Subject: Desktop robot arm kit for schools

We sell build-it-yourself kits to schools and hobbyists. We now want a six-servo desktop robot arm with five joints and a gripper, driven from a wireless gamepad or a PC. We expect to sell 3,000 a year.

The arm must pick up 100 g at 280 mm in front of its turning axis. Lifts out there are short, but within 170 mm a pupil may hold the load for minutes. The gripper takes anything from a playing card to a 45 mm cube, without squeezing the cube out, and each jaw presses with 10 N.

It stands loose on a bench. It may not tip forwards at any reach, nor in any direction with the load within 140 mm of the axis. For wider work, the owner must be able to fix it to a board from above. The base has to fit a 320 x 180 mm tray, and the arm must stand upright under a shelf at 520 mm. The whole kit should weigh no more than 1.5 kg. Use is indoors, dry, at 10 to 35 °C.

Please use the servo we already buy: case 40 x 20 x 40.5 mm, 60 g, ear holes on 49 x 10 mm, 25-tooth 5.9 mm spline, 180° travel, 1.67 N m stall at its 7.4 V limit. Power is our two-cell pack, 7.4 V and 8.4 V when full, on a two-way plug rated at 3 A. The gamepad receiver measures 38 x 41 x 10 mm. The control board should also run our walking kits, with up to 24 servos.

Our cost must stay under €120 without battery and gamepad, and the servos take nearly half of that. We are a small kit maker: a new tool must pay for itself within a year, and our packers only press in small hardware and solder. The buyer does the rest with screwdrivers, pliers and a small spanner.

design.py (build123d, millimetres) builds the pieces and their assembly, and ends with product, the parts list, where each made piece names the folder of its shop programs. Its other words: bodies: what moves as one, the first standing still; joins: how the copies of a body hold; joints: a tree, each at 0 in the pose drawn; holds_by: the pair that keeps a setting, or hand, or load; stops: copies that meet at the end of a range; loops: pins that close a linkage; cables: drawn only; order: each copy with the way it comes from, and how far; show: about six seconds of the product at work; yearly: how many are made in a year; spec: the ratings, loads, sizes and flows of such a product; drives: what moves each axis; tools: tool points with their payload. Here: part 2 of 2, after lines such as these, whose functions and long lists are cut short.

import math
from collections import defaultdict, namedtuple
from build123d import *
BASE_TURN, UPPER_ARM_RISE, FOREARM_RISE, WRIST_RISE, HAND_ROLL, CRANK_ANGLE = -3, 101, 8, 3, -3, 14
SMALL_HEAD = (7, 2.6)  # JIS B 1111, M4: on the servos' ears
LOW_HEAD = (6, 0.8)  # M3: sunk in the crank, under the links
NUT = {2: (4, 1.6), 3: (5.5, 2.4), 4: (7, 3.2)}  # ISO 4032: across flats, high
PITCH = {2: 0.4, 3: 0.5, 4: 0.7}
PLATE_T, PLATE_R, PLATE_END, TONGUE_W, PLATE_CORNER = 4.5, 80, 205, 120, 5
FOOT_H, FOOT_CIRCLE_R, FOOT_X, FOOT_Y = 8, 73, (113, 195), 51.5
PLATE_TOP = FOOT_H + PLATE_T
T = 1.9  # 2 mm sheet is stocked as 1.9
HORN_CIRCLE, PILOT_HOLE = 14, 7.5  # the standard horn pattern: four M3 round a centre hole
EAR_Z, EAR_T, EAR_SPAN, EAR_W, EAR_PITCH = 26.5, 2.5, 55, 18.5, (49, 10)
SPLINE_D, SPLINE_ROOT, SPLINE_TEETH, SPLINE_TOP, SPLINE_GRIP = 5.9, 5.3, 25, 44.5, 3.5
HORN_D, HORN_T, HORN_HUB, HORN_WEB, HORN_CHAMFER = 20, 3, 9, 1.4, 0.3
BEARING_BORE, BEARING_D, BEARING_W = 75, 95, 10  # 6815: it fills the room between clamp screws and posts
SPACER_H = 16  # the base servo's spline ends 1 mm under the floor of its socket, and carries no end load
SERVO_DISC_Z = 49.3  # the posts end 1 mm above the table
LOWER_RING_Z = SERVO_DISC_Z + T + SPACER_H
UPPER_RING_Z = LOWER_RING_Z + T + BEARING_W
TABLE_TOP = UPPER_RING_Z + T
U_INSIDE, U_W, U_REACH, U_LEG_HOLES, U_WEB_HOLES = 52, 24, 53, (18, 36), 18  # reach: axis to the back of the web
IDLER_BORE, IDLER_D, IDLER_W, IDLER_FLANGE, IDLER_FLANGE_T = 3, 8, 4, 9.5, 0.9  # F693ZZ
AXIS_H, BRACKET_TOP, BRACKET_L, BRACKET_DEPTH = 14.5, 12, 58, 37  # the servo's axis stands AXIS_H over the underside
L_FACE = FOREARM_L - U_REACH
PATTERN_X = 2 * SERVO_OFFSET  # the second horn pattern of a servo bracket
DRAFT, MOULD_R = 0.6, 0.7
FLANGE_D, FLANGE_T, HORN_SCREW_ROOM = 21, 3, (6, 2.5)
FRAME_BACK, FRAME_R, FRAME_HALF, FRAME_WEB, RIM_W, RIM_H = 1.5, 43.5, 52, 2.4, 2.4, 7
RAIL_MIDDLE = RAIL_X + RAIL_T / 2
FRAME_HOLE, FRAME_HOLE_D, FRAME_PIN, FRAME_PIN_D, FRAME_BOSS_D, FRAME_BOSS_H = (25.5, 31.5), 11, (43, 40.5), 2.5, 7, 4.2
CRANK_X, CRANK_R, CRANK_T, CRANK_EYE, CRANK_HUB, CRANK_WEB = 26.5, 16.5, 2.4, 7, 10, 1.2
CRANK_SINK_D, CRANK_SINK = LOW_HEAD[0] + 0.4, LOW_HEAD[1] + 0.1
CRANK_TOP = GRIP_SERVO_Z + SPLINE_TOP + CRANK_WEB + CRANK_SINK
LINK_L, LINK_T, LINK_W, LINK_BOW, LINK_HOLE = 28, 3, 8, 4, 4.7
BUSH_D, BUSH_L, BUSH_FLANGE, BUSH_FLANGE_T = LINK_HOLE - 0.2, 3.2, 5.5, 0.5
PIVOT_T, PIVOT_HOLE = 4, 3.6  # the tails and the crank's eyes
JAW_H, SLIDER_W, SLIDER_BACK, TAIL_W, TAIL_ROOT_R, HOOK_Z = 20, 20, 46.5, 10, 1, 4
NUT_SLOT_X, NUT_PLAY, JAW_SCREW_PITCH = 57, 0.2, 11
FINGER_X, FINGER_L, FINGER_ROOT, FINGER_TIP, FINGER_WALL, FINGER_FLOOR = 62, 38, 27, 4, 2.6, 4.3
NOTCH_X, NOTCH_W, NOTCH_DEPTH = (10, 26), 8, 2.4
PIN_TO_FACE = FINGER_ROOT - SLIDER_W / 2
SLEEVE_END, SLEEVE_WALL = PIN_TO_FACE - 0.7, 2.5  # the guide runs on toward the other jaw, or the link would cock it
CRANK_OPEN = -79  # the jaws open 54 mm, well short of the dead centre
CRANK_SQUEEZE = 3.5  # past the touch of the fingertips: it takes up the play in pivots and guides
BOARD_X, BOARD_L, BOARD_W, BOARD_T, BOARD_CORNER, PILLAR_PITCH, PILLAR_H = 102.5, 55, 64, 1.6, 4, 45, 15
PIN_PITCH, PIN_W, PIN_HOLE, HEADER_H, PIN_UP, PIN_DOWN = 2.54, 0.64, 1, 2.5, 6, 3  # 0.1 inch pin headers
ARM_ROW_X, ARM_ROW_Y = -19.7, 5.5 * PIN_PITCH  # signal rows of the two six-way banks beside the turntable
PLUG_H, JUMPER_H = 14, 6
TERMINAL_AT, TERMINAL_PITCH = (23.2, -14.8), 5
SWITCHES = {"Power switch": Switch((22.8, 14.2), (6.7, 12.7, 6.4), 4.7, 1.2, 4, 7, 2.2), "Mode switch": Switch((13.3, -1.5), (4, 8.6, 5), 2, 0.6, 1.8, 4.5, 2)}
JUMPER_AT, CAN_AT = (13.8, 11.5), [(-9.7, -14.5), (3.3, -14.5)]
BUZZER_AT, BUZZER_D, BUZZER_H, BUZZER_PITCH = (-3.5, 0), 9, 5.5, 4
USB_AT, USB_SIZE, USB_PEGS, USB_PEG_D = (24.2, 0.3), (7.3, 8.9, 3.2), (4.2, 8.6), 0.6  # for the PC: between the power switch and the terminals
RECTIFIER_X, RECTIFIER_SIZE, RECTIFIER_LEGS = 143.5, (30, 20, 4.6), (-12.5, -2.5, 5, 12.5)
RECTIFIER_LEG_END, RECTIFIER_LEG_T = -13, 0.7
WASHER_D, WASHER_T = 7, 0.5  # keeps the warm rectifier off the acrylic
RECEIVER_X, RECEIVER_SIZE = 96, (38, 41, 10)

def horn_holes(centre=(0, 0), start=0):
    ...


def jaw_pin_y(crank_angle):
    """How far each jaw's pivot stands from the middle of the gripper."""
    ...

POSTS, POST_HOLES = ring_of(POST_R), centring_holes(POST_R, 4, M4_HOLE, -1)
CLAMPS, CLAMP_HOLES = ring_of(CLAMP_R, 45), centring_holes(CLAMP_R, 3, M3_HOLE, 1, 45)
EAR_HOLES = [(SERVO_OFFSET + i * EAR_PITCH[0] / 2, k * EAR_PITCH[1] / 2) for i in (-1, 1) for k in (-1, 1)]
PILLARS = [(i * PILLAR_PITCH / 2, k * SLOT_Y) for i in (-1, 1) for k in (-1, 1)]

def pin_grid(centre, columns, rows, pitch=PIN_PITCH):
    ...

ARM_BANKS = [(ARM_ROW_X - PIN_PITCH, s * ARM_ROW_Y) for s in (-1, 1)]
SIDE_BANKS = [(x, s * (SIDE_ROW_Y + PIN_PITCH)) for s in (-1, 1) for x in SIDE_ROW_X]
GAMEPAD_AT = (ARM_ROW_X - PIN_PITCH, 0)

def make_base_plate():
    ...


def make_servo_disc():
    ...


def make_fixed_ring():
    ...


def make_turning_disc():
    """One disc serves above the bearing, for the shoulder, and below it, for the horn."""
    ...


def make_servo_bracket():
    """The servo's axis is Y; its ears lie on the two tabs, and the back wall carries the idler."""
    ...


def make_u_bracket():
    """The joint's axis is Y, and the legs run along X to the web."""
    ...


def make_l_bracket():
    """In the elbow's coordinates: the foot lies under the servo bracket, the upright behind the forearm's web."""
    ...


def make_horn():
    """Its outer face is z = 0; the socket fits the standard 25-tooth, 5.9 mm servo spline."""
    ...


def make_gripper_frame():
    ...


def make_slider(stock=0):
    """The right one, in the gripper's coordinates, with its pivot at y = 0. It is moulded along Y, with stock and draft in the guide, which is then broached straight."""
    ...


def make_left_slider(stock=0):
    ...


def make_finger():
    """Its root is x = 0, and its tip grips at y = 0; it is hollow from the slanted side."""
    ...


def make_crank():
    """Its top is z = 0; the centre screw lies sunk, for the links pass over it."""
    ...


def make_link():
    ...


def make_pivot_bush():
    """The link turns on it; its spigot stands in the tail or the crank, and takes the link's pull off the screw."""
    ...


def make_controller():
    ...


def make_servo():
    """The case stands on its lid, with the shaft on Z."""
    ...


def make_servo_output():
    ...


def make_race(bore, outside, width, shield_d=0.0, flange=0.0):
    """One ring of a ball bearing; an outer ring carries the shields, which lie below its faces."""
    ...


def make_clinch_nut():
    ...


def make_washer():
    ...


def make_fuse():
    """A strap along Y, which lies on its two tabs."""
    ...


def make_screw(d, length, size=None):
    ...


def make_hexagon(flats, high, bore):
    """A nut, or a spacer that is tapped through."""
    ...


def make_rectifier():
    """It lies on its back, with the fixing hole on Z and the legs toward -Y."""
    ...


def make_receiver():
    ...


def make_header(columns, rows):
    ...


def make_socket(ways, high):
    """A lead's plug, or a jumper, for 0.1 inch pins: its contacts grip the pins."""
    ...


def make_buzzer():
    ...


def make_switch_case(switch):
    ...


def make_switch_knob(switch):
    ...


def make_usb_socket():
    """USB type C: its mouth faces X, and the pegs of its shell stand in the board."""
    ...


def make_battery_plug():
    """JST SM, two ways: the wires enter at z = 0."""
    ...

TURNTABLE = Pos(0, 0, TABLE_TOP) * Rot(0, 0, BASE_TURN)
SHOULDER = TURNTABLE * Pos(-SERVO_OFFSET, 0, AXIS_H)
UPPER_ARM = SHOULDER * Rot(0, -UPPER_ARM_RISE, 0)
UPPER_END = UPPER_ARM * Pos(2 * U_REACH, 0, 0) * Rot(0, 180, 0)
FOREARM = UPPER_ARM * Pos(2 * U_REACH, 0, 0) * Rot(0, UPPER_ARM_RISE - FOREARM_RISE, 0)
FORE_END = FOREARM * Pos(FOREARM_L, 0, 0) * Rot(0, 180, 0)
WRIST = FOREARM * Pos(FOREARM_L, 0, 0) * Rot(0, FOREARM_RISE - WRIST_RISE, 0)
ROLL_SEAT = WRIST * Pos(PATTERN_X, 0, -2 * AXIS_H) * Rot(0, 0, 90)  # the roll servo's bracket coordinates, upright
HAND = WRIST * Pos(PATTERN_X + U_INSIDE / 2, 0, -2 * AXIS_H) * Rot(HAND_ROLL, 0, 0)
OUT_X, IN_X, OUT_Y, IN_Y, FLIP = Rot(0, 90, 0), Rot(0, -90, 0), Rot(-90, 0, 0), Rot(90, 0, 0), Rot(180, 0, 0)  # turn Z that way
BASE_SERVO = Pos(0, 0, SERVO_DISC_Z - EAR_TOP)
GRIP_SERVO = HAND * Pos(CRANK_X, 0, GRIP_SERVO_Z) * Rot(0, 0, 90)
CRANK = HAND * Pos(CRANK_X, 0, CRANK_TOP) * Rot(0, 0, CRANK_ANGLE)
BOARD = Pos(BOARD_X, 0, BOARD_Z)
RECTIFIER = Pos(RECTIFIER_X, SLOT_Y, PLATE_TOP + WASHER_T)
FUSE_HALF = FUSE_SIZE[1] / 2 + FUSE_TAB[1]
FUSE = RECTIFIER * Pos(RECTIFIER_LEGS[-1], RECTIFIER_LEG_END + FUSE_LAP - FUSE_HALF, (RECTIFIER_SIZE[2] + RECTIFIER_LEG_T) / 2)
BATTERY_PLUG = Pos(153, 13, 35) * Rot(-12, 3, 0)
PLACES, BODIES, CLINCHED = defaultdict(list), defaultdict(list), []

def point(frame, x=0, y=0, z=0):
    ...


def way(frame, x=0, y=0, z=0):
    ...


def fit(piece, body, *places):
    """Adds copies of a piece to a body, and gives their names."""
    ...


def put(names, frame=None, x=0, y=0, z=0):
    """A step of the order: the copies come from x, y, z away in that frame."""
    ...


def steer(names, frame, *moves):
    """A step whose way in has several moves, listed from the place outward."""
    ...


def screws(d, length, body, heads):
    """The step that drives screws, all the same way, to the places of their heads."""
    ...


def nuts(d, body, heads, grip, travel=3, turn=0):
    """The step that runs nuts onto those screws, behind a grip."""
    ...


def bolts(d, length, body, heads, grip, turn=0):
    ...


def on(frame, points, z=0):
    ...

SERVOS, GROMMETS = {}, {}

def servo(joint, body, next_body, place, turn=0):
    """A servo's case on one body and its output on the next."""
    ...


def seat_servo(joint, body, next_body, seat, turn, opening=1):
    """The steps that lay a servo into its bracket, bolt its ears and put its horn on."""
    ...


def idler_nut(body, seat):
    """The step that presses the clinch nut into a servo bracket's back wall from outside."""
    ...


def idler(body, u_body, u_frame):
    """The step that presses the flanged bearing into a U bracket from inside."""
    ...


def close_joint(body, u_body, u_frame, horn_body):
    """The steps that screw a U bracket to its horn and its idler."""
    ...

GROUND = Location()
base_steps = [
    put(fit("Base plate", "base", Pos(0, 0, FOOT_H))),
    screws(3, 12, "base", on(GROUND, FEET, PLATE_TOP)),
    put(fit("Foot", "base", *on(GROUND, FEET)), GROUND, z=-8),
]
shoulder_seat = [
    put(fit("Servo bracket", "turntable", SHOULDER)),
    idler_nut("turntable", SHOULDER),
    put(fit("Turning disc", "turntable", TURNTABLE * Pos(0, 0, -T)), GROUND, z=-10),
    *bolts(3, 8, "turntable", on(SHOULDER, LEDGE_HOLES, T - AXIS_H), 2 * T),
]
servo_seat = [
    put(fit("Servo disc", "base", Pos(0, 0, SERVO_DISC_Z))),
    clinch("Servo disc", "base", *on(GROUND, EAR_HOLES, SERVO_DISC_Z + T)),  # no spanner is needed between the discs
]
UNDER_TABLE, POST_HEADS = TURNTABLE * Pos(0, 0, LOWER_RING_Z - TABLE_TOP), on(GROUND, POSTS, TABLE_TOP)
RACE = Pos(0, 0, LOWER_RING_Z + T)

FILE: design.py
turntable_steps = [
    put(fit("Turning disc", "turntable", UNDER_TABLE)),
    put(fit("Horn", "turntable", UNDER_TABLE), GROUND, z=-6),
    screws(3, 5, "turntable", on(UNDER_TABLE, horn_holes(), T)),
    put(fit("Main bearing inner ring", "turntable", RACE) + fit("Main bearing outer ring", "base", RACE), GROUND, z=15),
    {"group": "shoulder seat", "steps": shoulder_seat},
    put(["@shoulder seat"], GROUND, z=15),
    *bolts(3, 20, "turntable", on(TURNTABLE, CLAMPS), 2 * T + BEARING_W),
    put(fit("Fixed ring", "base", Pos(0, 0, UPPER_RING_Z)), GROUND, z=35),
    put(fit("Fixed ring", "base", Pos(0, 0, LOWER_RING_Z)), GROUND, z=-15),
    screws(4, 80, "base", POST_HEADS),
    put(fit("Brass spacer", "base", *on(GROUND, POSTS, SERVO_DISC_Z + T)), GROUND, z=-70),
    {"group": "servo seat", "steps": servo_seat},
    put(["@servo seat"], GROUND, z=-70),
    nuts(4, "base", POST_HEADS, TABLE_TOP - SERVO_DISC_Z, 52),
    # The servo comes last: its spline finds the horn, and then its ears are screwed down where they lie. It slides in the horn, and has no centre screw.
    put(servo("base", "base", "turntable", BASE_SERVO, BASE_TURN), GROUND, z=-20),
    screws(3, 8, "base", [p * FLIP for p in on(BASE_SERVO, EAR_HOLES, EAR_Z)]),
    nuts(4, "base", POST_HEADS, TABLE_TOP - PLATE_TOP - NUT[4][1], 18),
]
base_steps += [
    {"group": "turntable", "steps": turntable_steps},
    put(["@turntable"], GROUND, z=20),
    nuts(4, "base", POST_HEADS, TABLE_TOP - FOOT_H, 10),
]

upper_arm_steps = [
    put(fit("U bracket", "upper arm", UPPER_ARM)),
    put(fit("U bracket", "upper arm", UPPER_END), UPPER_ARM, x=10),
    *bolts(3, 8, "upper arm", on(UPPER_ARM * Pos(U_REACH - T, 0, 0) * IN_X, horn_holes()), 2 * T),
    idler("turntable", "upper arm", UPPER_ARM),
    idler("forearm", "upper arm", UPPER_END),
]
arm_steps = [
    *seat_servo("shoulder", "turntable", "upper arm", SHOULDER, UPPER_ARM_RISE),
    {"group": "upper arm", "steps": upper_arm_steps},
    put(["@upper arm"], UPPER_ARM, x=40),
    *close_joint("turntable", "upper arm", UPPER_ARM, "upper arm"),
]

forearm_steps = [
    put(fit("L bracket", "forearm", FOREARM)),
    put(fit("U bracket", "forearm", FORE_END), FOREARM, x=10),
    *bolts(3, 8, "forearm", on(FOREARM * Pos(L_FACE - T, 0, 0) * IN_X, horn_holes()), 2 * T),
    {"group": "elbow bracket", "steps": [put(fit("Servo bracket", "forearm", FOREARM)), idler_nut("forearm", FOREARM)]},
    put(["@elbow bracket"], FOREARM, z=30),
    *bolts(3, 8, "forearm", on(FOREARM, horn_holes((PATTERN_X, 0), 45), T - AXIS_H), 2 * T),
    *seat_servo("elbow", "forearm", "upper arm", FOREARM, UPPER_ARM_RISE - FOREARM_RISE),
    idler("wrist", "forearm", FORE_END),
]
arm_steps += [
    {"group": "forearm", "steps": forearm_steps},
    put(["@forearm"], UPPER_ARM, x=40),
    *close_joint("forearm", "upper arm", UPPER_END, "upper arm"),
]

wrist_steps = [
    put(fit("Servo bracket", "wrist", WRIST)),
    idler_nut("wrist", WRIST),
    put(fit("Servo bracket", "wrist", ROLL_SEAT * Pos(PATTERN_X, 0, 0) * Rot(0, 180, 0)), WRIST, z=-10),
    *bolts(3, 6, "wrist", on(WRIST, horn_holes((PATTERN_X, 0), 45), T - AXIS_H), 2 * T),  # longer screws would meet the roll servo
    *seat_servo("wrist pitch", "wrist", "forearm", WRIST, FOREARM_RISE - WRIST_RISE),
    *seat_servo("wrist roll", "wrist", "hand", ROLL_SEAT, HAND_ROLL, -1),
    screws(3, 6, "hand", [HAND * OUT_X]),
]
arm_steps += [
    {"group": "wrist", "steps": wrist_steps},
    put(["@wrist"], FOREARM, x=40),
    *close_joint("wrist", "forearm", FORE_END, "forearm"),
]

JAW_Y = jaw_pin_y(CRANK_ANGLE)
SIDES = {"right": -1, "left": 1}
hand_steps = [
    put(fit("Gripper frame", "hand", HAND), HAND, x=10),
    put(fit("Screw M3x6", "hand", *[HAND * Pos(FLANGE_T - 0.05, 0, s * HORN_CIRCLE / 2) * OUT_X for s in (-1, 1)]), HAND, x=FINGER_X),  # through the rail's notches
    put(servo("gripper", "hand", "crank", GRIP_SERVO, CRANK_ANGLE - 90), HAND, z=-22),
    *bolts(3, 12, "hand", [p * FLIP for p in on(GRIP_SERVO, EAR_HOLES, EAR_Z)], EAR_T + FRAME_BOSS_H + FRAME_WEB / 2),
    put(fit("Crank", "crank", CRANK), HAND, z=10),
    put(fit("Crank screw", "crank", CRANK * Pos(0, 0, -CRANK_SINK)), HAND, z=8),
]


def pivot(body, pin):
    """The steps that hold a link's eye on a pin: bush, screw and nut."""
    head = pin * Pos(0, 0, BUSH_L + BUSH_FLANGE_T)
    return [put(fit("Pivot bush", body, pin), HAND, z=10), *bolts(2, 10, body, [head], BUSH_L + BUSH_FLANGE_T + PIVOT_T, 90)]


link_steps = []
CRANK_PINS, JAW_PINS = {}, {}
for name, side in SIDES.items():
    jaw, link = f"{name} jaw", f"{name} link"
    slide = HAND * Pos(0, side * JAW_Y, 0)
    CRANK_PINS[name], JAW_PINS[name] = CRANK * Pos(-side * CRANK_R, 0, 0), slide * Pos(CRANK_X, 0, CRANK_TOP)
    chord = (CRANK_PINS[name].inverse() * JAW_PINS[name]).position
    link_place = JAW_PINS[name] * Rot(0, 0, CRANK_ANGLE + math.degrees(math.atan2(-chord.Y, -chord.X))) * Pos(0, 0, 0.1)
    jaw_heads = [slide * Pos(FINGER_X + FINGER_WALL + (SLIDER_W / 2 + 2 - side * y) * math.tan(math.radians(DRAFT)), y, 0) * OUT_X
                 for y in (-JAW_SCREW_PITCH / 2, JAW_SCREW_PITCH / 2)]
    trapped = [fit("Nut M3", jaw, slide * Pos(NUT_SLOT_X + NUT_PLAY / 2, s * JAW_SCREW_PITCH / 2, 0) * OUT_X * Rot(0, 0, 90)) for s in (-1, 1)]
    hand_steps += [
        {"group": jaw, "steps": [
            put(fit("Slider" if side < 0 else "Left slider", jaw, slide)),
            put(trapped[0], HAND, y=-10),
            put(trapped[1], HAND, y=10),
            put(fit("Finger", jaw, slide * Pos(FINGER_X, -side * PIN_TO_FACE, 0) * Rot(90 - 90 * side, 0, 0)), HAND, x=10),
            screws(3, 8, jaw, jaw_heads),
            put(fit("Link", link, link_place), HAND, z=10),
            *pivot(jaw, JAW_PINS[name])]},
        put([f"@{jaw}"], HAND, y=side * (FRAME_HALF + SLEEVE_END)),
    ]
    *eye_steps, nut_step = pivot("crank", CRANK_PINS[name])
    link_steps += [*eye_steps, steer(nut_step["put"], HAND, (0, 0, -2.5), (0, -FRAME_HALF, 0))]  # pliers bring this nut in under the crank
hand_steps += link_steps

PILLAR_FEET = on(Pos(BOARD_X, 0, PLATE_TOP), PILLARS)
ON_BOARD = BOARD * Pos(0, 0, BOARD_T)
SERVO_PLUGS = on(ON_BOARD, pin_grid((ARM_ROW_X - PIN_PITCH, -ARM_ROW_Y), 1, 6), HEADER_H)
RECEIVER_PLUGS = on(ON_BOARD, pin_grid(GAMEPAD_AT, 1, 3), HEADER_H)
JUMPERS = [p * Rot(0, 0, 90) for p in on(ON_BOARD * Pos(0, -PIN_PITCH / 2), pin_grid(JUMPER_AT, 2, 1), HEADER_H)]
SOLDERED = [*fit("Servo header 6", "base", *on(ON_BOARD, ARM_BANKS)), *fit("Servo header 4", "base", *on(ON_BOARD, SIDE_BANKS)),
            *fit("Gamepad header", "base", *on(ON_BOARD, [GAMEPAD_AT])), *fit("Jumper header", "base", *on(ON_BOARD, [JUMPER_AT])),
            *fit("Buzzer", "base", *on(ON_BOARD, [BUZZER_AT])), *fit("USB socket", "base", *on(ON_BOARD, [USB_AT]))]
controller_steps = [
    put(fit("Controller", "base", BOARD)),
    put(SOLDERED, GROUND, z=15),
    *[put(fit(name, "base", ON_BOARD * Pos(*switch.at)) + fit(f"{name} knob", f"{name.lower()} knob", ON_BOARD * Pos(*switch.at) * Pos(0, -switch.travel / 2)), GROUND, z=15)
      for name, switch in SWITCHES.items()],
    *[put(fit("Jumper", "base", place), GROUND, z=15) for place in JUMPERS],
]
electric_steps = [
    put(fit("Gamepad receiver", "base", Pos(RECEIVER_X, 0, PLATE_TOP)), GROUND, z=15),
    put(fit("Nylon washer", "base", RECTIFIER * Pos(0, 0, -WASHER_T)), GROUND, z=5),
    {"group": "supply lead", "steps": [put(fit("Rectifier", "base", RECTIFIER)), put(fit("Fuse", "base", FUSE), GROUND, z=6)]},
    put(["@supply lead"], GROUND, z=10),
    *bolts(3, 12, "base", [RECTIFIER * Pos(0, 0, RECTIFIER_SIZE[2])], RECTIFIER_SIZE[2] + WASHER_T + PLATE_T),
    screws(3, 12, "base", [p * Pos(0, 0, -PLATE_T) * FLIP for p in PILLAR_FEET]),
    put(fit("Pillar", "base", *PILLAR_FEET), GROUND, z=10),
    {"group": "controller", "steps": controller_steps},
    put(["@controller"], GROUND, z=15),
    screws(3, 8, "base", on(BOARD, PILLARS, BOARD_T)),
]
plug_steps = [
    *[put(fit("Lead plug", "base", place), GROUND, z=15) for place in SERVO_PLUGS + RECEIVER_PLUGS],
    put(fit("Battery plug", "base", BATTERY_PLUG), GROUND, z=15),
]
ORDER = base_steps + electric_steps + arm_steps + hand_steps + plug_steps

# ================================================================ leads
RED, BLACK, WHITE, GREY, YELLOW = (f"{colour} plastic" for colour in ("#d8282c", "#17171b", "#ecece8", "#a5a8b2", "#dcd23c"))
WIRE_D, SUPPLY_D = 1.4, 2.4
WRAP_D, WRAP_PITCH, WRAP_GAP, WRAP_LEAN = {"base": 13, "turntable": 11.5, "upper arm": 9.5, "forearm": 9, "wrist": 8}, 14, 1.6, 0.25
BULGE_AT, BULGE_D = 2, 15  # this span holds the plugs of the extension leads
WRAP = [  # 480 mm long and tied to no link, so that its loop pays out: turned aside and stretched backward, the arm needs 465
    ("base", (85, -16, 54)), ("base", (76, -31, 80)), ("base", (66, -43, 91)), ("base", (53, -55, 102)),
    ("turntable", (37, -63, 110)), ("turntable", (16, -64, 114)), ("turntable", (-3, -64, 121)), ("upper arm", (-8, -70, 144)), ("upper arm", (1, -80, 173)),
    ("forearm", (17, -92, 204)), ("forearm", (39, -106, 228)), ("forearm", (66, -121, 242)), ("wrist", (88, -131, 248)), ("wrist", (104, -136, 243)),
    ("wrist", (117, -133, 232)), ("wrist", (124, -120, 218)), ("wrist", (130, -96, 203)), ("wrist", (134, -67, 186)), ("hand", (141, -31, 166))]
LEADS = {  # each servo's lead: its way from the grommet, and the point of the spiral wrap at which it runs in
    "base": ([("base", (-24, -14, 27)), ("base", (-24, -62, 30)), ("base", (0, -72, 69)), ("base", (13, -72, 93)), ("turntable", (23, -68, 105))], 4),
    "shoulder": ([("turntable", (-29, 8, 103)), ("turntable", (-17, -4, 109)), ("turntable", (-5, -22, 111)), ("turntable", (13, -36, 113)), ("turntable", (17, -50, 113))], 5),
    "elbow": ([("upper arm", (-48, 9, 180)), ("upper arm", (-30, -3, 168)), ("upper arm", (-9, -26, 172)), ("upper arm", (1, -60, 179))], 8),
    "wrist pitch": ([("forearm", (36, 11, 200)), ("forearm", (33, 2, 173)), ("forearm", (40, -22, 175)), ("forearm", (38, -63, 190)),
                     ("forearm", (45, -95, 209)), ("forearm", (51, -110, 228))], 10),
    "wrist roll": ([("wrist", (81, -38, 206)), ("forearm", (66, -57, 220)), ("forearm", (60, -79, 232)), ("forearm", (59, -101, 236))], 10),
    "gripper": ([], len(WRAP) - 1),
}


def headed(stops):
    """Gives each (body, point) stop its heading, from the stop before toward the one after."""
    points = [Vector(p) for _, p in stops]
    legs = [(b - a).normalized() for a, b in zip(points, points[1:])]
    headings = [(a + b).normalized() for a, b in zip(legs[:1] + legs, legs + legs[-1:])]
    return [[body, list(p), list(h)] for (body, _), p, h in zip(stops, points, headings)]


def cable(d, finish, stops):
    return {"d": d, "finish": finish, "through": headed(stops)}


def fixed(*points):
    return [("base", p) for p in points]


def servo_lead(joint, plug):
    (body, grommet), (loose, entry) = GROMMETS[joint], LEADS[joint]
    for k, colour in zip((-1, 0, 1), (BLACK, RED if joint in ("shoulder", "gripper") else BLACK, WHITE)):
        beside = Vector(0.6, -0.4, -0.7) * k * WIRE_D
        yield cable(WIRE_D, colour, [(body, point(grommet, -x, k * WIRE_D)) for x in (0, 3)]
                    + [(link, Vector(p) + beside) for link, p in loose + WRAP[entry::-1]]
                    + fixed(*[point(plug, k * PIN_PITCH, 0, z) for z in (PLUG_H + 2, PIN_UP - 1)]))


def receiver_lead(row, colour):
    for k in (-1, 0, 1):
        y, socket_y, face_x, z = (3 * row + k) * WIRE_D - 3, (3 * row + k) * 4, RECEIVER_X - RECEIVER_SIZE[0] / 2, PLATE_TOP + RECEIVER_SIZE[2] / 2
        yield cable(WIRE_D, colour, fixed(*[point(RECEIVER_PLUGS[row + 1], k * PIN_PITCH, 0, up) for up in (PIN_UP - 1, PLUG_H + 4)], (79.5, y, 70), (73, y, 79), (66, y, 70),
                                          (63, y - 2, 38), (62, socket_y - 2, 24), (face_x - 7, socket_y, z), (face_x, socket_y, z)))


def spiral_wrap():
    """The wrap, turn by turn. Where it passes from link to link, one long turn takes up the move."""
    stops = headed(WRAP)
    for at, ((body, start, leaving), (next_body, end, arriving)) in enumerate(zip(stops, stops[1:])):
        span = Edge.make_spline([start, end], tangents=[leaving, arriving])
        turns = max(1, round(span.length / WRAP_PITCH)) if body == next_body else 1
        for k in range(turns):
            ends = [(body, k / turns + WRAP_GAP / 2 / span.length), (next_body, (k + 1) / turns - WRAP_GAP / 2 / span.length)]
            yield {"d": BULGE_D if at == BULGE_AT else WRAP_D[body], "finish": BLACK,
                   "through": [[link, list(span @ u), list(span % u + (span % u).cross(Vector(0.5, -0.7, 0.5)) * WRAP_LEAN)] for link, u in ends]}


def terminal(way_number):
    return [point(ON_BOARD, TERMINAL_AT[0] + x, TERMINAL_AT[1] + (way_number - 2) * TERMINAL_PITCH, 3) for x in (7, 2)]


def rectifier_leg(leg):
    return [point(RECTIFIER, RECTIFIER_LEGS[leg], RECTIFIER_LEG_END + y, RECTIFIER_SIZE[2] / 2) for y in (1, -5)]


def battery_pole(side):
    return [point(BATTERY_PLUG, side * 1.3, 0, z) for z in (1, -4)]


FUSE_END, SPLICE = point(FUSE, y=1 - FUSE_HALF), (154, -9, 16.5)
CABLES = [
    *spiral_wrap(),
    *[wire for joint, plug in zip(LEADS, SERVO_PLUGS) for wire in servo_lead(joint, plug)],
    *[wire for row, colour in zip((-1, 0, 1), (RED, BLACK, GREY)) for wire in receiver_lead(row, colour)],
    cable(SUPPLY_D, BLACK, fixed(*battery_pole(-1), (149, -1, 26), (141, -12, 29), *terminal(2))),
    cable(SUPPLY_D, RED, fixed(*battery_pole(1), (169, -6, 26), (166, -20, 18), (153, -20, 16), (151, -14, 16), SPLICE, FUSE_END)),
    cable(1.8, YELLOW, fixed(rectifier_leg(-1)[0], *[Vector(p) - Vector(2.5, 0, 0) for p in (point(FUSE), FUSE_END)], SPLICE, (146, -18, 16), (140, -23, 19), *terminal(1))),
    cable(SUPPLY_D, RED, fixed(*rectifier_leg(0), (133, -6, 15), (138, -15, 16), (140, -14, 24), *terminal(3))),
    cable(6.4, BLACK, fixed(*[Vector(p) - Vector(0.4, 0, 0) for p in (rectifier_leg(-1)[0], point(FUSE), FUSE_END)], SPLICE)),
    cable(3.6, BLACK, fixed(*rectifier_leg(0))),
]

if __name__ == "__main__":
    def copies(piece, shape):
        return [place * shape for place in PLACES[piece]]

    assembly = Compound(children=[
        *copies("Base plate", make_base_plate()),  # Base plate
        *copies("Servo disc", make_servo_disc()),  # Servo disc
        *copies("Fixed ring", make_fixed_ring()),  # Fixed ring
        *copies("Turning disc", make_turning_disc()),  # Turning disc
        *copies("Servo bracket", make_servo_bracket()),  # Servo bracket
        *copies("U bracket", make_u_bracket()),  # U bracket
        *copies("L bracket", make_l_bracket()),  # L bracket
        *copies("Horn", make_horn()),  # Horn
        *copies("Gripper frame", make_gripper_frame()),  # Gripper frame
        *copies("Slider", make_slider()),  # Slider
        *copies("Left slider", make_left_slider()),  # Left slider
        *copies("Finger", make_finger()),  # Finger
        *copies("Crank", make_crank()),  # Crank
        *copies("Link", make_link()),  # Link
        *copies("Pivot bush", make_pivot_bush()),  # Pivot bush
        *copies("Controller", make_controller()),  # Controller
        *copies("Servo", make_servo()),  # Servo
        *copies("Servo output", make_servo_output()),  # Servo output
        *copies("Main bearing inner ring", make_race(BEARING_BORE, BEARING_BORE + 7, BEARING_W)),  # Main bearing inner ring
        *copies("Main bearing outer ring", make_race(BEARING_BORE + 7.1, BEARING_D, BEARING_W, BEARING_D - 5)),  # Main bearing outer ring

        *copies("Idler inner ring", make_race(IDLER_BORE, 4.6, IDLER_W)),  # Idler inner ring
        *copies("Idler outer ring", make_race(4.7, IDLER_D, IDLER_W, 6.8, IDLER_FLANGE)),  # Idler outer ring
        *copies("Clinch nut", make_clinch_nut()),  # Clinch nut
        *copies("Foot", make_hexagon(6, FOOT_H, 3)),  # Foot
        *copies("Pillar", make_hexagon(5.5, PILLAR_H, 3)),  # Pillar
        *copies("Brass spacer", make_hexagon(6, SPACER_H, 4)),  # Brass spacer
        *copies("Rectifier", make_rectifier()),  # Rectifier
        *copies("Nylon washer", make_washer()),  # Nylon washer
        *copies("Fuse", make_fuse()),  # Fuse
        *copies("Gamepad receiver", make_receiver()),  # Gamepad receiver
        *copies("Servo header 6", make_header(3, 6)),  # Servo header 6
        *copies("Servo header 4", make_header(4, 3)),  # Servo header 4
        *copies("Gamepad header", make_header(3, 3)),  # Gamepad header
        *copies("Jumper header", make_header(2, 3)),  # Jumper header
        *copies("Jumper", make_socket(2, JUMPER_H)),  # Jumper
        *copies("Lead plug", make_socket(3, PLUG_H)),  # Lead plug
        *copies("Buzzer", make_buzzer()),  # Buzzer
        *copies("USB socket", make_usb_socket()),  # USB socket
        *copies("Power switch", make_switch_case(SWITCHES["Power switch"])),  # Power switch
        *copies("Power switch knob", make_switch_knob(SWITCHES["Power switch"])),  # Power switch knob
        *copies("Mode switch", make_switch_case(SWITCHES["Mode switch"])),  # Mode switch
        *copies("Mode switch knob", make_switch_knob(SWITCHES["Mode switch"])),  # Mode switch knob
        *copies("Battery plug", make_battery_plug()),  # Battery plug
        *copies("Crank screw", make_screw(3, 6, LOW_HEAD)),  # Crank screw
        *copies("Screw M2x10", make_screw(2, 10)),  # Screw M2x10
        *copies("Screw M3x5", make_screw(3, 5)),  # Screw M3x5
        *copies("Screw M3x6", make_screw(3, 6)),  # Screw M3x6
        *copies("Screw M3x8", make_screw(3, 8)),  # Screw M3x8
        *copies("Screw M3x12", make_screw(3, 12)),  # Screw M3x12
        *copies("Screw M3x20", make_screw(3, 20)),  # Screw M3x20
        *copies("Screw M4x8", make_screw(4, 8, SMALL_HEAD)),  # Screw M4x8
        *copies("Screw M4x80", make_screw(4, 80)),  # Screw M4x80
        *copies("Nut M2", make_hexagon(*NUT[2], 2)),  # Nut M2
        *copies("Nut M3", make_hexagon(*NUT[3], 3)),  # Nut M3
        *copies("Nut M4", make_hexagon(*NUT[4], 4)),  # Nut M4
    ])


def tapped(d, top, bottom, x=0, y=0):
    return {"male": False, "d": d, "pitch": PITCH[d], "from": [x, y, top], "to": [x, y, bottom]}


def hinge(name, body, moves, frame, axis, low, high):
    return {"name": name, "type": "hinge", "on": body, "moves": moves, "at": point(frame), "axis": way(frame, *axis), "range": [low, high]}


BLACK_SHEET = {"material": "aluminium 5052-H32", "finish": "black anodised"}
BLACK_ABS = {"material": "ABS", "finish": "#222328 plastic"}
PLATED_STEEL = {"material": "cold-heading steel C10C", "finish": "nickel"}
SERVO_NAME = "digital metal-gear hobby servo, standard size, 25T spline, 7.4 V 2 A, 17 kg cm, 0.16 s/60 deg, 180 deg"
SERVO_VOLTS, RAIL_VOLTS = 7.4, 6  # as rated, and what the rectifier leaves of the battery
STALL, FREE_SPEED = round(1.67 * RAIL_VOLTS / SERVO_VOLTS, 2), round(375 * RAIL_VOLTS / SERVO_VOLTS)  # N m and degrees a second
ELBOW_BEND, WRIST_BEND = UPPER_ARM_RISE - FOREARM_RISE, FOREARM_RISE - WRIST_RISE
CRANK_SHUT = math.degrees(math.asin((LINK_L**2 - CRANK_R**2 - PIN_TO_FACE**2) / (2 * CRANK_R * PIN_TO_FACE))) + CRANK_SQUEEZE
JAW_RANGE = [jaw_pin_y(angle) - JAW_Y for angle in (CRANK_SHUT, CRANK_OPEN)]

product = {
    "name": "Six-servo robot arm kit",
    "yearly": 3000,
    "pieces": {
        "Base plate": {"folder": "base_plate", "material": "acrylic", "finish": "#0c0c12 plastic"},
        "Servo disc": {"folder": "servo_disc", **BLACK_SHEET},
        "Fixed ring": {"folder": "fixed_ring", **BLACK_SHEET},
        "Turning disc": {"folder": "turning_disc", **BLACK_SHEET},
        "Servo bracket": {"folder": "servo_bracket", **BLACK_SHEET},
        "U bracket": {"folder": "u_bracket", **BLACK_SHEET},
        "L bracket": {"folder": "l_bracket", **BLACK_SHEET},
        "Horn": {"folder": "horn", "material": "aluminium 6061-T6", "finish": "aluminium", "threads": [tapped(3, 0, -HORN_T, *p) for p in horn_holes()]},
        "Gripper frame": {"folder": "gripper_frame", **BLACK_ABS},
        "Slider": {"folder": "slider", "material": "acetal (POM)", "finish": BLACK_ABS["finish"]},
        "Left slider": {"folder": "left_slider", "material": "acetal (POM)", "finish": BLACK_ABS["finish"]},
        "Finger": {"folder": "finger", **BLACK_ABS},
        "Crank": {"folder": "crank", "material": "PA6-GF30", "finish": BLACK_ABS["finish"]},
        "Link": {"folder": "link", "material": "acetal (POM)", "finish": BLACK_ABS["finish"]},
        "Pivot bush": {"folder": "pivot_bush", "material": "brass C360", "finish": "brass"},
        "Controller": {"folder": "controller", "material": "FR4", "finish": "white plastic"},
        "Servo": {"bought": SERVO_NAME, "material": "PA6-GF30", "finish": "#2b2c31 plastic", "grams": 57.5},
        "Servo output": {"bought": SERVO_NAME, "material": "brass C360", "finish": "brass", "grams": 2.4, "threads": [tapped(3, SPLINE_TOP, SPLINE_TOP - 7)]},
        "Main bearing inner ring": {"bought": "thin-section ball bearing 6815-ZZ, 75 x 95 x 10", "material": "bearing steel 100Cr6", "finish": "steel", "grams": 60},
        "Main bearing outer ring": {"bought": "thin-section ball bearing 6815-ZZ, 75 x 95 x 10", "material": "bearing steel 100Cr6", "finish": "steel", "grams": 90},
        "Idler inner ring": {"bought": "flanged ball bearing F693ZZ, 3 x 8 x 4", "material": "bearing steel 100Cr6", "finish": "steel", "grams": 0.3},
        "Idler outer ring": {"bought": "flanged ball bearing F693ZZ, 3 x 8 x 4", "material": "bearing steel 100Cr6", "finish": "steel", "grams": 0.7},
        "Clinch nut": {"bought": "CLINCH M3", "finish": "zinc steel"},
        "Nylon washer": {"bought": "NYLON M3", "finish": "#dedbd0 plastic"},
        "Fuse": {"bought": "resettable PTC strap fuse, 15 V, holds 5 A at 20 C, 5 x 12 x 1, nickel tabs", "material": "nickel silver", "finish": "nickel", "grams": 0.3},
        "Foot": {"bought": "nylon hexagon spacer M3 x 8, tapped through", "material": "PA6", "finish": "#dedbd0 plastic", "grams": 0.2, "threads": [tapped(3, FOOT_H, 0)]},
        "Pillar": {"bought": "nylon hexagon spacer M3 x 15, tapped through", "material": "PA6", "finish": "#dedbd0 plastic", "grams": 0.4, "threads": [tapped(3, PILLAR_H, 0)]},
        "Brass spacer": {"bought": "brass hexagon spacer M4 x 16, tapped through", "material": "brass C360", "finish": "brass", "grams": 2.8, "threads": [tapped(4, SPACER_H, 0)]},
        "Rectifier": {"bought": "bridge rectifier D25XB60, 25 A 600 V", "material": "bakelite", "finish": "#202022 plastic", "grams": 7},
        "Gamepad receiver": {"bought": "2.4 GHz gamepad receiver, 3.3 V 0.05 W", "material": "ABS", "finish": "black plastic", "grams": 12},
        "Servo header 6": {"bought": "pin header 2.54 mm, 3 x 6, 3 A", "material": "PA6", "finish": "#e2bf3e plastic", "grams": 0.9},
        "Servo header 4": {"bought": "pin header 2.54 mm, 3 x 4, 3 A", "material": "PA6", "finish": "#e2bf3e plastic", "grams": 0.6},
        "Gamepad header": {"bought": "pin header 2.54 mm, 3 x 3, 3 A", "material": "PA6", "finish": "black plastic", "grams": 0.5},
        "Jumper header": {"bought": "pin header 2.54 mm, 2 x 3, 3 A", "material": "PA6", "finish": "black plastic", "grams": 0.3},
        "Jumper": {"bought": "jumper 2.54 mm", "material": "PA6", "finish": "#e09a2c plastic", "grams": 0.1},
        "Lead plug": {"bought": "servo plug 2.54 mm, 3 ways, 3 A", "material": "PA6", "finish": "black plastic", "grams": 0.4},
        "Buzzer": {"bought": "buzzer 9 x 5.5, 3 V 30 mA", "material": "PBT-GF30", "finish": "#26282c plastic", "grams": 0.7},
        "USB socket": {"bought": "USB type C socket, 16 contacts, shell with four pegs", "material": "steel DC01", "finish": "nickel", "grams": 0.6},
        "Power switch": {"bought": "slide switch SS-12D10, 3 A", "material": "steel DC01", "finish": "nickel", "grams": 1.6},
        "Power switch knob": {"bought": "slide switch SS-12D10, 3 A", "material": "PA6", "finish": "black plastic", "grams": 0.2},
        "Mode switch": {"bought": "miniature slide switch, 2 mm pitch, 0.5 A", "material": "steel DC01", "finish": "nickel", "grams": 0.4},
        "Mode switch knob": {"bought": "miniature slide switch, 2 mm pitch, 0.5 A", "material": "PA6", "finish": "black plastic", "grams": 0.05},
        "Battery plug": {"bought": "battery plug JST SM, 2 ways, 3 A", "material": "PA6", "finish": "black plastic", "grams": 1},
        **{name: {"bought": "ISO7045 " + name.split()[1], "finish": "nickel"} for name in PLACES if name.startswith(("Screw M2", "Screw M3"))},
        "Crank screw": {"bought": "ultra-low head screw M3 x 6, cross recess", **PLATED_STEEL, "grams": 0.4, "threads": [{**tapped(3, 0, -6), "male": True}]},
        "Screw M4x8": {"bought": "pan head screw JIS B 1111 M4 x 8", **PLATED_STEEL, "grams": 1.3, "threads": [{**tapped(4, 0, -8), "male": True}]},
        "Screw M4x80": {"bought": "pan head screw DIN 7985 M4 x 80", **PLATED_STEEL, "grams": 7, "threads": [{**tapped(4, 0, -80), "male": True}]},
        **{name: {"bought": "ISO4032 " + name.split()[1], "finish": "nickel"} for name in PLACES if name.startswith("Nut")},
    },
    "bodies": dict(BODIES),
    "joins": [
        *[[f"Idler outer ring-{k}", f"U bracket-{k}", "press"] for k in (1, 2, 3)],  # a push fit: it stays in while the fork is placed, and slides under its screw
        *CLINCHED,
        ["Gamepad receiver-1", "Base plate-1", "glue"],  # double-sided tape
        ["Fuse-1", "Rectifier-1", "solder"],
        *[[copy, "Controller-1", "solder"] for copy in SOLDERED + [f"{name}-1" for name in SWITCHES]],
        *[[f"Jumper-{k}", "Jumper header-1", "press"] for k in (1, 2)],
        *[[f"Lead plug-{k}", "Servo header 6-1" if k <= len(SERVO_PLUGS) else "Gamepad header-1", "press"] for k in range(1, len(PLACES["Lead plug"]) + 1)],
    ],
    "joints": [  # each arm servo has its 180 degrees; where they lie is chosen when its horn is put on the spline
        hinge("base", "base", "turntable", TURNTABLE, (0, 0, 1), -90 - BASE_TURN, 90 - BASE_TURN),
        hinge("shoulder", "turntable", "upper arm", SHOULDER, (0, 1, 0), UPPER_ARM_RISE - 180, UPPER_ARM_RISE),
        # Elbow and wrist fold backward, so that the arm picks from above over the round end; over the tongue it picks at a slant.
        hinge("elbow", "upper arm", "forearm", FOREARM, (0, 1, 0), -55 - ELBOW_BEND, 125 - ELBOW_BEND),
        hinge("wrist pitch", "forearm", "wrist", WRIST, (0, 1, 0), -150 - WRIST_BEND, 30 - WRIST_BEND),
        hinge("wrist roll", "wrist", "hand", HAND, (1, 0, 0), -180 - HAND_ROLL, -HAND_ROLL),
        hinge("gripper", "hand", "crank", CRANK, (0, 0, 1), CRANK_OPEN - CRANK_ANGLE, CRANK_SHUT - CRANK_ANGLE),
        *[{"name": f"{name} link", "type": "hinge", "on": "crank", "moves": f"{name} link", "at": point(CRANK_PINS[name]), "axis": way(HAND, z=1)} for name in SIDES],
        *[{"name": f"{name} jaw", "type": "slide", "on": "hand", "moves": f"{name} jaw", "at": point(HAND, RAIL_MIDDLE, side * JAW_Y),
           "axis": way(HAND, y=side), "range": JAW_RANGE} for name, side in SIDES.items()],
        *[{"name": name.lower(), "type": "slide", "on": "base", "moves": f"{name.lower()} knob", "at": point(PLACES[f"{name} knob"][0], z=switch.size[2] - 2),
           "axis": [0, 1, 0], "range": [0, switch.travel], "holds_by": [f"{name}-1", f"{name} knob-1"]} for name, switch in SWITCHES.items()],
    ],
    "stops": [{"joint": name.lower(), "at": end, "between": [f"{name} knob-1", f"{name}-1"]} for name, switch in SWITCHES.items() for end in (0, switch.travel)],
    "loops": [{"between": [f"{name} link", f"{name} jaw"], "at": point(JAW_PINS[name]), "axis": way(HAND, z=1)} for name in SIDES],
    # No lasting torque is published: half of stall is assumed. With the payload the shoulder keeps to it in most poses within 200 mm of reach;
    # stretched out it bears nearly 1.2 N m, which is under stall, but for short spells and slow moves only.
    "drives": [{"joint": joint, "by": by, "rated": STALL / 2, "peak": STALL, "speed": FREE_SPEED, "brake": False} for joint, by in SERVOS.items()],
    "tools": [{"on": "Gripper frame-1", "at": point(HAND, FINGER_X + NOTCH_X[1]), "payload_kg": 0.1}],
    # Supply: a 7.4 V two-cell battery with its own protection board, or a mains adapter, on the SM plug through a 600 mm lead with the stop switch; none of these is drawn.
    #   Minus goes to terminal 2 (black); plus goes through the resettable fuse to the rectifier's leg, where the two rails part.
    #   Logic rail: yellow lead, terminal 1, slide switch, 3.3 V regulator; 0.1 A for processor, memory, USB, buzzer and receiver.
    #   Servo rail: two diodes of the rectifier, red lead, terminal 3, transistor Q1, inner plane; 6 V (7 V on a full battery); up to 2.5 A in lasting work.
    #   Full reach with the load would take 3.4 A: the board reads this current at a shunt; at 2.8 A it eases the grip, and then turns the arm back.
    #   The fuse is rated for its warm place beside the rectifier: there it holds the plug's 3 A, and passes the servos' starting peaks.
    #   It trips before the rectifier overheats, and within about a minute at the 6 to 10 A of a blocked arm; it resets when the battery is unplugged.
    #   The slide switch also turns Q1 off, and so cuts all drives; they have no brakes, and the arm sinks.
    # Base, shoulder, elbow, wrist pitch, wrist roll and gripper: channels 1 to 6, each by its own three-wire lead (ground, rail, pulse; up to 2 A stalled).
    #   Driver and position sensor are inside each servo. The gamepad receiver has nine wires to the 3 x 3 header, in the order of its PlayStation 2 port.
    "cables": CABLES,
    "order": ORDER,
    "show": [
        {"move": {"base": -50, "gripper": -85}, "seconds": 1},
        {"move": {"shoulder": 40, "elbow": 0, "wrist pitch": 10}, "seconds": 1},
        {"move": {"gripper": -15}, "seconds": 0.6},
        {"move": {"shoulder": 0, "elbow": -60, "wrist pitch": -35}, "seconds": 0.8},
        {"move": {"base": 35, "shoulder": -14, "elbow": -146, "wrist pitch": -105, "wrist roll": -87}, "seconds": 1.4},
        {"move": {"shoulder": -30, "wrist pitch": -91}, "seconds": 0.7},
        {"move": {"gripper": -85}, "seconds": 0.5},
        {"move": {"base": 0, "shoulder": 0, "elbow": 0, "wrist pitch": 0, "wrist roll": 0, "gripper": 0}, "seconds": 1.6},
    ],
    "spec": {
        "grams": 1200,
        "volts": 7.4,
        "work": [{"drive": "gripper", "by": "motor", "out": "right jaw", "travel": 27, "newtons": 10, "rated": 1000 * STALL}],
    },
}
